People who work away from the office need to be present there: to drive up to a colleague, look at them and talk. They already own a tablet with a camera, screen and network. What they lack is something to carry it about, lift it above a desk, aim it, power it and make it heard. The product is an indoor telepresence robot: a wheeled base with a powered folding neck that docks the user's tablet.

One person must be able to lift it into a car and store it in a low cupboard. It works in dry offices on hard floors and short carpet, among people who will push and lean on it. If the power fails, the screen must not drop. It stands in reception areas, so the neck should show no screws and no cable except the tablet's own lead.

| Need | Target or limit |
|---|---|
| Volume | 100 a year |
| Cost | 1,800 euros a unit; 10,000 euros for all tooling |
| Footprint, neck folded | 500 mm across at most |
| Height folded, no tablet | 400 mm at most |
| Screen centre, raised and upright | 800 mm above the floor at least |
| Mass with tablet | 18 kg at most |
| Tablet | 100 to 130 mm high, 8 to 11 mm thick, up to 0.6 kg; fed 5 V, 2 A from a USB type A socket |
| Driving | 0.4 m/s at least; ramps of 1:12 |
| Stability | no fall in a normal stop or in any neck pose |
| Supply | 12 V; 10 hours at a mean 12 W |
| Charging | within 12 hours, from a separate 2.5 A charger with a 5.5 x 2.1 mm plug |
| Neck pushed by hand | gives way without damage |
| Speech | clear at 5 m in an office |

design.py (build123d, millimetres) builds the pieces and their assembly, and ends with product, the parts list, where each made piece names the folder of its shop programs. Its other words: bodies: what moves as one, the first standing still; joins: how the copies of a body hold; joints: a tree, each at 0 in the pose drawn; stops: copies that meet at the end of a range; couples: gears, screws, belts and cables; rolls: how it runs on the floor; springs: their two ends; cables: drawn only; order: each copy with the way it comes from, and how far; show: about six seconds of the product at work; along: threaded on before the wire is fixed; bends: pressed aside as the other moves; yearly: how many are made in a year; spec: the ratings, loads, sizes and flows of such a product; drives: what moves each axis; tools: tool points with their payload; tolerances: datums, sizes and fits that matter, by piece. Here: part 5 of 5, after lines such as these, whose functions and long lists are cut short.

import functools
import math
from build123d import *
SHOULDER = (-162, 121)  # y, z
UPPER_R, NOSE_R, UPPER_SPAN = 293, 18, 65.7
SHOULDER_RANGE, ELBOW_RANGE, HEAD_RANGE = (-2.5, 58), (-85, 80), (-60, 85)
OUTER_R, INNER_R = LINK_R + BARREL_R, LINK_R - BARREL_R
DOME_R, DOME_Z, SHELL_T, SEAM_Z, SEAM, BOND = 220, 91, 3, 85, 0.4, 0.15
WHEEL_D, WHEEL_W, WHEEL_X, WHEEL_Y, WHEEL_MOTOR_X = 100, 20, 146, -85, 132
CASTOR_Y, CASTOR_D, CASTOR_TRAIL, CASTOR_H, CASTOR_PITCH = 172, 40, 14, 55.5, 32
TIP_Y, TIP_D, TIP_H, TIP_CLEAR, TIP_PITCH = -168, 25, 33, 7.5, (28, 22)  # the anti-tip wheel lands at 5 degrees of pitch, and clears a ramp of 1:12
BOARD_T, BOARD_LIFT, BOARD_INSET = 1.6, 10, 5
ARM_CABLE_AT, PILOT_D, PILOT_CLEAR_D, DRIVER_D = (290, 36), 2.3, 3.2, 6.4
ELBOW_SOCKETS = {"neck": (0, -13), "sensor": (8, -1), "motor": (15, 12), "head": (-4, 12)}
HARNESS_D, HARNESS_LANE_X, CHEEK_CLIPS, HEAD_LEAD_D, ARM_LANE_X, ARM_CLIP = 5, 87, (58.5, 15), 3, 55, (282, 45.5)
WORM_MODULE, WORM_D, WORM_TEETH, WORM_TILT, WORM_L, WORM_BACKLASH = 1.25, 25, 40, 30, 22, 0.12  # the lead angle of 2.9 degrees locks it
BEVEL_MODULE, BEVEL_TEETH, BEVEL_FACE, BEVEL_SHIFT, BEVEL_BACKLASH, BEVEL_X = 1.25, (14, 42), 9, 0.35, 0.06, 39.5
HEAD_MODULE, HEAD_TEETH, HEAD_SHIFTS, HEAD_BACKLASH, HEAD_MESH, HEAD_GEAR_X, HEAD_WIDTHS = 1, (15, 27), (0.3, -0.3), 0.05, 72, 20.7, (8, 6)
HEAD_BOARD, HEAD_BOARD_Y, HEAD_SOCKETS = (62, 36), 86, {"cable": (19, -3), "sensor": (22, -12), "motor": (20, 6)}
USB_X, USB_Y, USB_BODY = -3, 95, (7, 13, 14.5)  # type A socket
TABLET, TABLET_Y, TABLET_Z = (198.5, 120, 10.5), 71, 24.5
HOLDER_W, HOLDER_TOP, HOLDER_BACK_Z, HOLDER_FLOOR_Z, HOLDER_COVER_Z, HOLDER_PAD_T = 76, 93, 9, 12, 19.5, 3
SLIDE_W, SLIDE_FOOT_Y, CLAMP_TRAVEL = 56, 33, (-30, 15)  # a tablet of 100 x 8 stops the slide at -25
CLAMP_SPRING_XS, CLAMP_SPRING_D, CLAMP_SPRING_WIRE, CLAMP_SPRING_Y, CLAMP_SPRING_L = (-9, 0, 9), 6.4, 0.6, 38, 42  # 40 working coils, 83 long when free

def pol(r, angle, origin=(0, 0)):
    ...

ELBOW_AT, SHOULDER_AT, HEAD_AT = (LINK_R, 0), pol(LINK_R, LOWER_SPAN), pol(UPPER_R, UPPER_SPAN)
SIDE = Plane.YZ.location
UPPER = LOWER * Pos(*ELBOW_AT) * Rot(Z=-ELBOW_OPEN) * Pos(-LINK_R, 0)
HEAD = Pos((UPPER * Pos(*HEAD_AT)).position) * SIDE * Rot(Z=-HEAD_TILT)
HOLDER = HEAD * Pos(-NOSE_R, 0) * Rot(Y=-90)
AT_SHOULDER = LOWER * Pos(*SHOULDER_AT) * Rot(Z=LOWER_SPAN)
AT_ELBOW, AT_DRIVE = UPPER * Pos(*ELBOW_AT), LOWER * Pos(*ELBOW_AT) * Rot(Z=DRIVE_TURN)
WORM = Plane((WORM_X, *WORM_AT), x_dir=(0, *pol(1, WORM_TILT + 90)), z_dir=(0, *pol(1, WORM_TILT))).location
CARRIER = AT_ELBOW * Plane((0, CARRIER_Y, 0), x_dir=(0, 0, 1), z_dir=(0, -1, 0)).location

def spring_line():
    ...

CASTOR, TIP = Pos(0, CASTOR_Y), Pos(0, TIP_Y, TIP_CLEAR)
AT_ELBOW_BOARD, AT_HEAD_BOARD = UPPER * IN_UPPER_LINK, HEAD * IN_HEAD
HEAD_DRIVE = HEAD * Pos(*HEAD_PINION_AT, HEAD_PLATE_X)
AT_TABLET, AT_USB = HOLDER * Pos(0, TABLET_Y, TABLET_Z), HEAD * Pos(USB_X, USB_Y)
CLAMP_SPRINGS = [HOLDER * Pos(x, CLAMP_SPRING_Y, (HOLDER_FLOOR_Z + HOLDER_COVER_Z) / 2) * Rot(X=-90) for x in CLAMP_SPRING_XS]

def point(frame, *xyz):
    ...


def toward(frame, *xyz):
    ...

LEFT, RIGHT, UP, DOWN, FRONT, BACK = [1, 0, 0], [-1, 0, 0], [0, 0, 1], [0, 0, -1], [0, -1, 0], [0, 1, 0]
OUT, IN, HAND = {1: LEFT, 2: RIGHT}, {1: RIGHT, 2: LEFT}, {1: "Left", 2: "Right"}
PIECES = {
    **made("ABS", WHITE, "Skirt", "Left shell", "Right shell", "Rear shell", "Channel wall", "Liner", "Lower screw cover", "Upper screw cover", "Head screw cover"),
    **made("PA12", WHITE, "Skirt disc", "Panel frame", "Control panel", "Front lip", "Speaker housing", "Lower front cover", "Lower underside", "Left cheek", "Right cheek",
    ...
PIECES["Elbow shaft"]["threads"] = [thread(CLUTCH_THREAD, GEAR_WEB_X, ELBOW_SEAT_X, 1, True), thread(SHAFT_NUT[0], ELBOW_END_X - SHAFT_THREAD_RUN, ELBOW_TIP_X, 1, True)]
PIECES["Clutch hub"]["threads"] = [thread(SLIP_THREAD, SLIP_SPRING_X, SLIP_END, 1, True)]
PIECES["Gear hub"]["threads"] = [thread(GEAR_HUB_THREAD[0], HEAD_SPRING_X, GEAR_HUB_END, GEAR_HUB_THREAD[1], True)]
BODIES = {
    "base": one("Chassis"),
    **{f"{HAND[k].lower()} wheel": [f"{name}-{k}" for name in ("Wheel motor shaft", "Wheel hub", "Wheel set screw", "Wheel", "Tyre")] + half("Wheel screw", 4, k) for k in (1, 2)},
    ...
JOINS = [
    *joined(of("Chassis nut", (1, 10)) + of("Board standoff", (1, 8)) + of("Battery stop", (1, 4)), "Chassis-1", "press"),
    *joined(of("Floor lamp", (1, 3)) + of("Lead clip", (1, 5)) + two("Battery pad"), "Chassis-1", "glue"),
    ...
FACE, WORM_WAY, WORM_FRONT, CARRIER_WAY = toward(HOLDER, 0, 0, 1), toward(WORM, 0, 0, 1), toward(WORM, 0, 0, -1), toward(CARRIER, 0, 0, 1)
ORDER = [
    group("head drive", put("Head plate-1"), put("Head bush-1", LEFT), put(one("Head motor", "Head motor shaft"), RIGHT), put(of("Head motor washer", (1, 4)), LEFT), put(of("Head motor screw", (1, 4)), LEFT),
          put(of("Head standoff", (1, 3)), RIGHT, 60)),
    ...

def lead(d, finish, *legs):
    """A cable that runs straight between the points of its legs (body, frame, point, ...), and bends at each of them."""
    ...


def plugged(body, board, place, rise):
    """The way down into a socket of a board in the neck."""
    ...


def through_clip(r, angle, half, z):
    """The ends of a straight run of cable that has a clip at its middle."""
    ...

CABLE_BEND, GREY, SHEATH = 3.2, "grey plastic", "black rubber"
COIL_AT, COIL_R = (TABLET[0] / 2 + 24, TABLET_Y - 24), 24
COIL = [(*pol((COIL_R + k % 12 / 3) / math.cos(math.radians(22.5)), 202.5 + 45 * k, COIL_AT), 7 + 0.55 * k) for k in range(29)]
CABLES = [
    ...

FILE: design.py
    lead(HEAD_LEAD_D, SHEATH, ("upper link", AT_ELBOW_BOARD, *[(*ELBOW_SOCKETS["head"], BOARD_T + z) for z in (0, 18.5)]),
         ("upper link", UPPER, (*pol(OUTER_R - 7, 33), 0), (*pol(*ARM_CABLE_AT), -12), (*pol(*ARM_CABLE_AT), -52), *through_clip(*ARM_CLIP, 4, -ARM_LANE_X),
          (*pol(286, 58), -55.5), (*pol(UPPER_R, 62), -55.5), (*HEAD_AT, -55.5), (*HEAD_AT, -9)),
         ("head", HEAD, (15, -10.5, 9), (25.5, -1, -9), (25, 36, -12.5), (12, 58, -12.5), (11, 71, -12.5)), plugged("head", AT_HEAD_BOARD, HEAD_SOCKETS["cable"], 16)),
    lead(1.5, GREY, ("head", HEAD, (6.5, 15.5, -21)), plugged("head", AT_HEAD_BOARD, HEAD_SOCKETS["sensor"], 13)),
    lead(2, GREY, ("head", HEAD, (14.6, 87, 2)), plugged("head", AT_HEAD_BOARD, HEAD_SOCKETS["motor"], 15)),
    lead(3, SHEATH, ("head", AT_USB, (0, USB_BODY[1] + 19, 0), (0, USB_BODY[1] + 32, 0)),
         ("head", HOLDER, (30, 136, 2), (COIL_AT[0] - COIL_R, 88, 7), *COIL, (COIL_AT[0] + 14, TABLET_Y, TABLET_Z + 6.5), (TABLET[0] / 2 + 23, TABLET_Y, TABLET_Z + 6.5))),  # the tablet's lead, coiled
]

product = {
    "name": "Swan-neck tablet-docking telepresence robot",
    "yearly": 100,
    "pieces": PIECES,
    "bodies": BODIES,
    "joins": JOINS,
    # The ranges are each joint's own. The controller moves the three together, clear of one another, and ramps the wheels at 1 m/s2.
    # It stops the neck short of full reach forward, at a limit still to be worked out from the weighed parts;
    # in a harder stop, or if a hand pulls the neck to full reach forward, the anti-tip wheel catches the robot
    "joints": [
        *[{"name": f"{hand} wheel", "type": "hinge", "on": "base", "moves": f"{hand} wheel", "at": [side * WHEEL_X, WHEEL_Y, WHEEL_D / 2], "axis": LEFT} for hand, side in (("left", 1), ("right", -1))],
        {"name": "castor swivel", "type": "hinge", "on": "base", "moves": "castor fork", "at": [0, CASTOR_Y, CASTOR_H - 10], "axis": UP},
        {"name": "castor wheel", "type": "hinge", "on": "castor fork", "moves": "castor wheel", "at": [0, CASTOR_Y + CASTOR_TRAIL, CASTOR_D / 2], "axis": LEFT},
        {"name": "anti-tip wheel", "type": "hinge", "on": "base", "moves": "anti-tip wheel", "at": point(TIP, 0, 0, TIP_D / 2), "axis": LEFT},
        {"name": "shoulder", "type": "hinge", "on": "base", "moves": "lower link", "at": point(AT_SHOULDER), "axis": LEFT, "range": SHOULDER_RANGE},
        {"name": "worm", "type": "hinge", "on": "base", "moves": "worm", "at": point(WORM), "axis": WORM_WAY},
        {"name": "elbow", "type": "hinge", "on": "lower link", "moves": "upper link", "at": point(AT_ELBOW), "axis": LEFT, "range": ELBOW_RANGE},
        {"name": "elbow pinion", "type": "hinge", "on": "upper link", "moves": "elbow pinion", "at": point(CARRIER, BEVEL_X, 0, 0), "axis": CARRIER_WAY},
        {"name": "head tilt", "type": "hinge", "on": "upper link", "moves": "head", "at": point(HEAD), "axis": LEFT, "range": HEAD_RANGE},
        {"name": "head pinion", "type": "hinge", "on": "head", "moves": "head pinion", "at": point(HEAD_DRIVE), "axis": LEFT},
        {"name": "clamp", "type": "slide", "on": "head", "moves": "clamp slide", "at": point(HOLDER, 0, TABLET_Y, HOLDER_FLOOR_Z), "axis": toward(HOLDER, 0, 1, 0), "range": [0, CLAMP_TRAVEL[1]]},
        # with no tablet in it, the clamp closes a further 30
    ],
    "stops": [{"joint": "clamp", "at": 0, "between": ["Jaw pad-3", "Tablet-1"]}, {"joint": "clamp", "at": CLAMP_TRAVEL[1], "between": ["Clamp slide-1", "Clamp body-1"]}],
    "couples": [
        {"follows": "worm", "drive": "shoulder", "ratio": -WORM_TEETH, "between": ["Worm-1", "Worm wheel-1"]},
        {"follows": "elbow pinion", "drive": "elbow", "ratio": BEVEL_TEETH[1] / BEVEL_TEETH[0], "between": ["Bevel pinion-1", "Bevel gear-1"]},
        {"follows": "head pinion", "drive": "head tilt", "ratio": HEAD_TEETH[1] / HEAD_TEETH[0], "between": ["Head pinion-1", "Head gear-1"]},
    ],
    "drives": [
        *[{"joint": f"{HAND[k].lower()} wheel", "by": [f"Wheel motor-{k}", f"Wheel motor shaft-{k}"], "rated": 1.5, "peak": 2, "speed": 570} for k in (1, 2)],
        # no neck axis has a brake as such: each is held by its self-locking worm; the peaks of shoulder and elbow are their clutches' settings
        {"joint": "shoulder", "by": ["Shoulder motor-1", "Shoulder motor shaft-1"], "rated": 20, "peak": 24, "speed": 12, "brake": True},
        {"joint": "elbow", "by": ["Elbow motor-1", "Elbow motor shaft-1"], "rated": 10, "peak": 12, "speed": 20, "brake": True},
        {"joint": "head tilt", "by": ["Head motor-1", "Head motor shaft-1"], "rated": 1.7, "peak": 2.5, "speed": 33, "brake": True},
    ],
    "tools": [{"on": "Clamp body-1", "at": point(HOLDER, 0, TABLET_Y, HOLDER_COVER_Z), "payload_kg": 0.6}],
    "rolls": {"along": FRONT, "wheels": [["left wheel", "Tyre-1"], ["right wheel", "Tyre-2"], ["castor wheel", "Castor wheel-1"]]},
    "springs": [
        {"copy": "Shoulder spring-1", "from": ["base", point(SIDE * Pos(*SHOULDER), *spring_line()[0])], "to": ["lower link", point(SIDE * Pos(*SHOULDER), *spring_line()[3])]},
        *[{"copy": f"Clamp spring-{k + 1}", "from": ["clamp slide", point(place)], "to": ["head", point(place, 0, 0, CLAMP_SPRING_L)]} for k, place in enumerate(CLAMP_SPRINGS)],
    ],
    "bends": [[f"Limit switch lever-{n}", "Shoulder cam-1" if n < 3 else "Elbow cam-1"] for n in (1, 2, 3, 4)],
    # The dowel holes are reamed through both pieces, once the mesh of worm or bevel pair is set; the pairs then stay together.
    "tolerances": {"together": [["Worm case", "Left shoulder bracket"], ["Upper plate", "Motor carrier"]]},
    "cables": CABLES,
    "order": ORDER,
    "show": [
        {"light": True, "move": {"roll": 250}, "seconds": 1.2},
        {"move": {"shoulder": 52, "elbow": -76, "head tilt": 32}, "seconds": 1.8},
        {"move": {"head tilt": 57}, "seconds": 0.6},
        {"move": {"shoulder": -2, "elbow": 79, "head tilt": -60}, "seconds": 2.2},
        {"move": {"shoulder": 0, "elbow": 0, "head tilt": 0, "roll": 0}, "seconds": 1.4},
    ],
    "spec": {"size": [2 * DOME_R, 2 * DOME_R, None], "grams": 14000 + 340, "volts": 12, "watts": 12, "run_hours": 10},
}
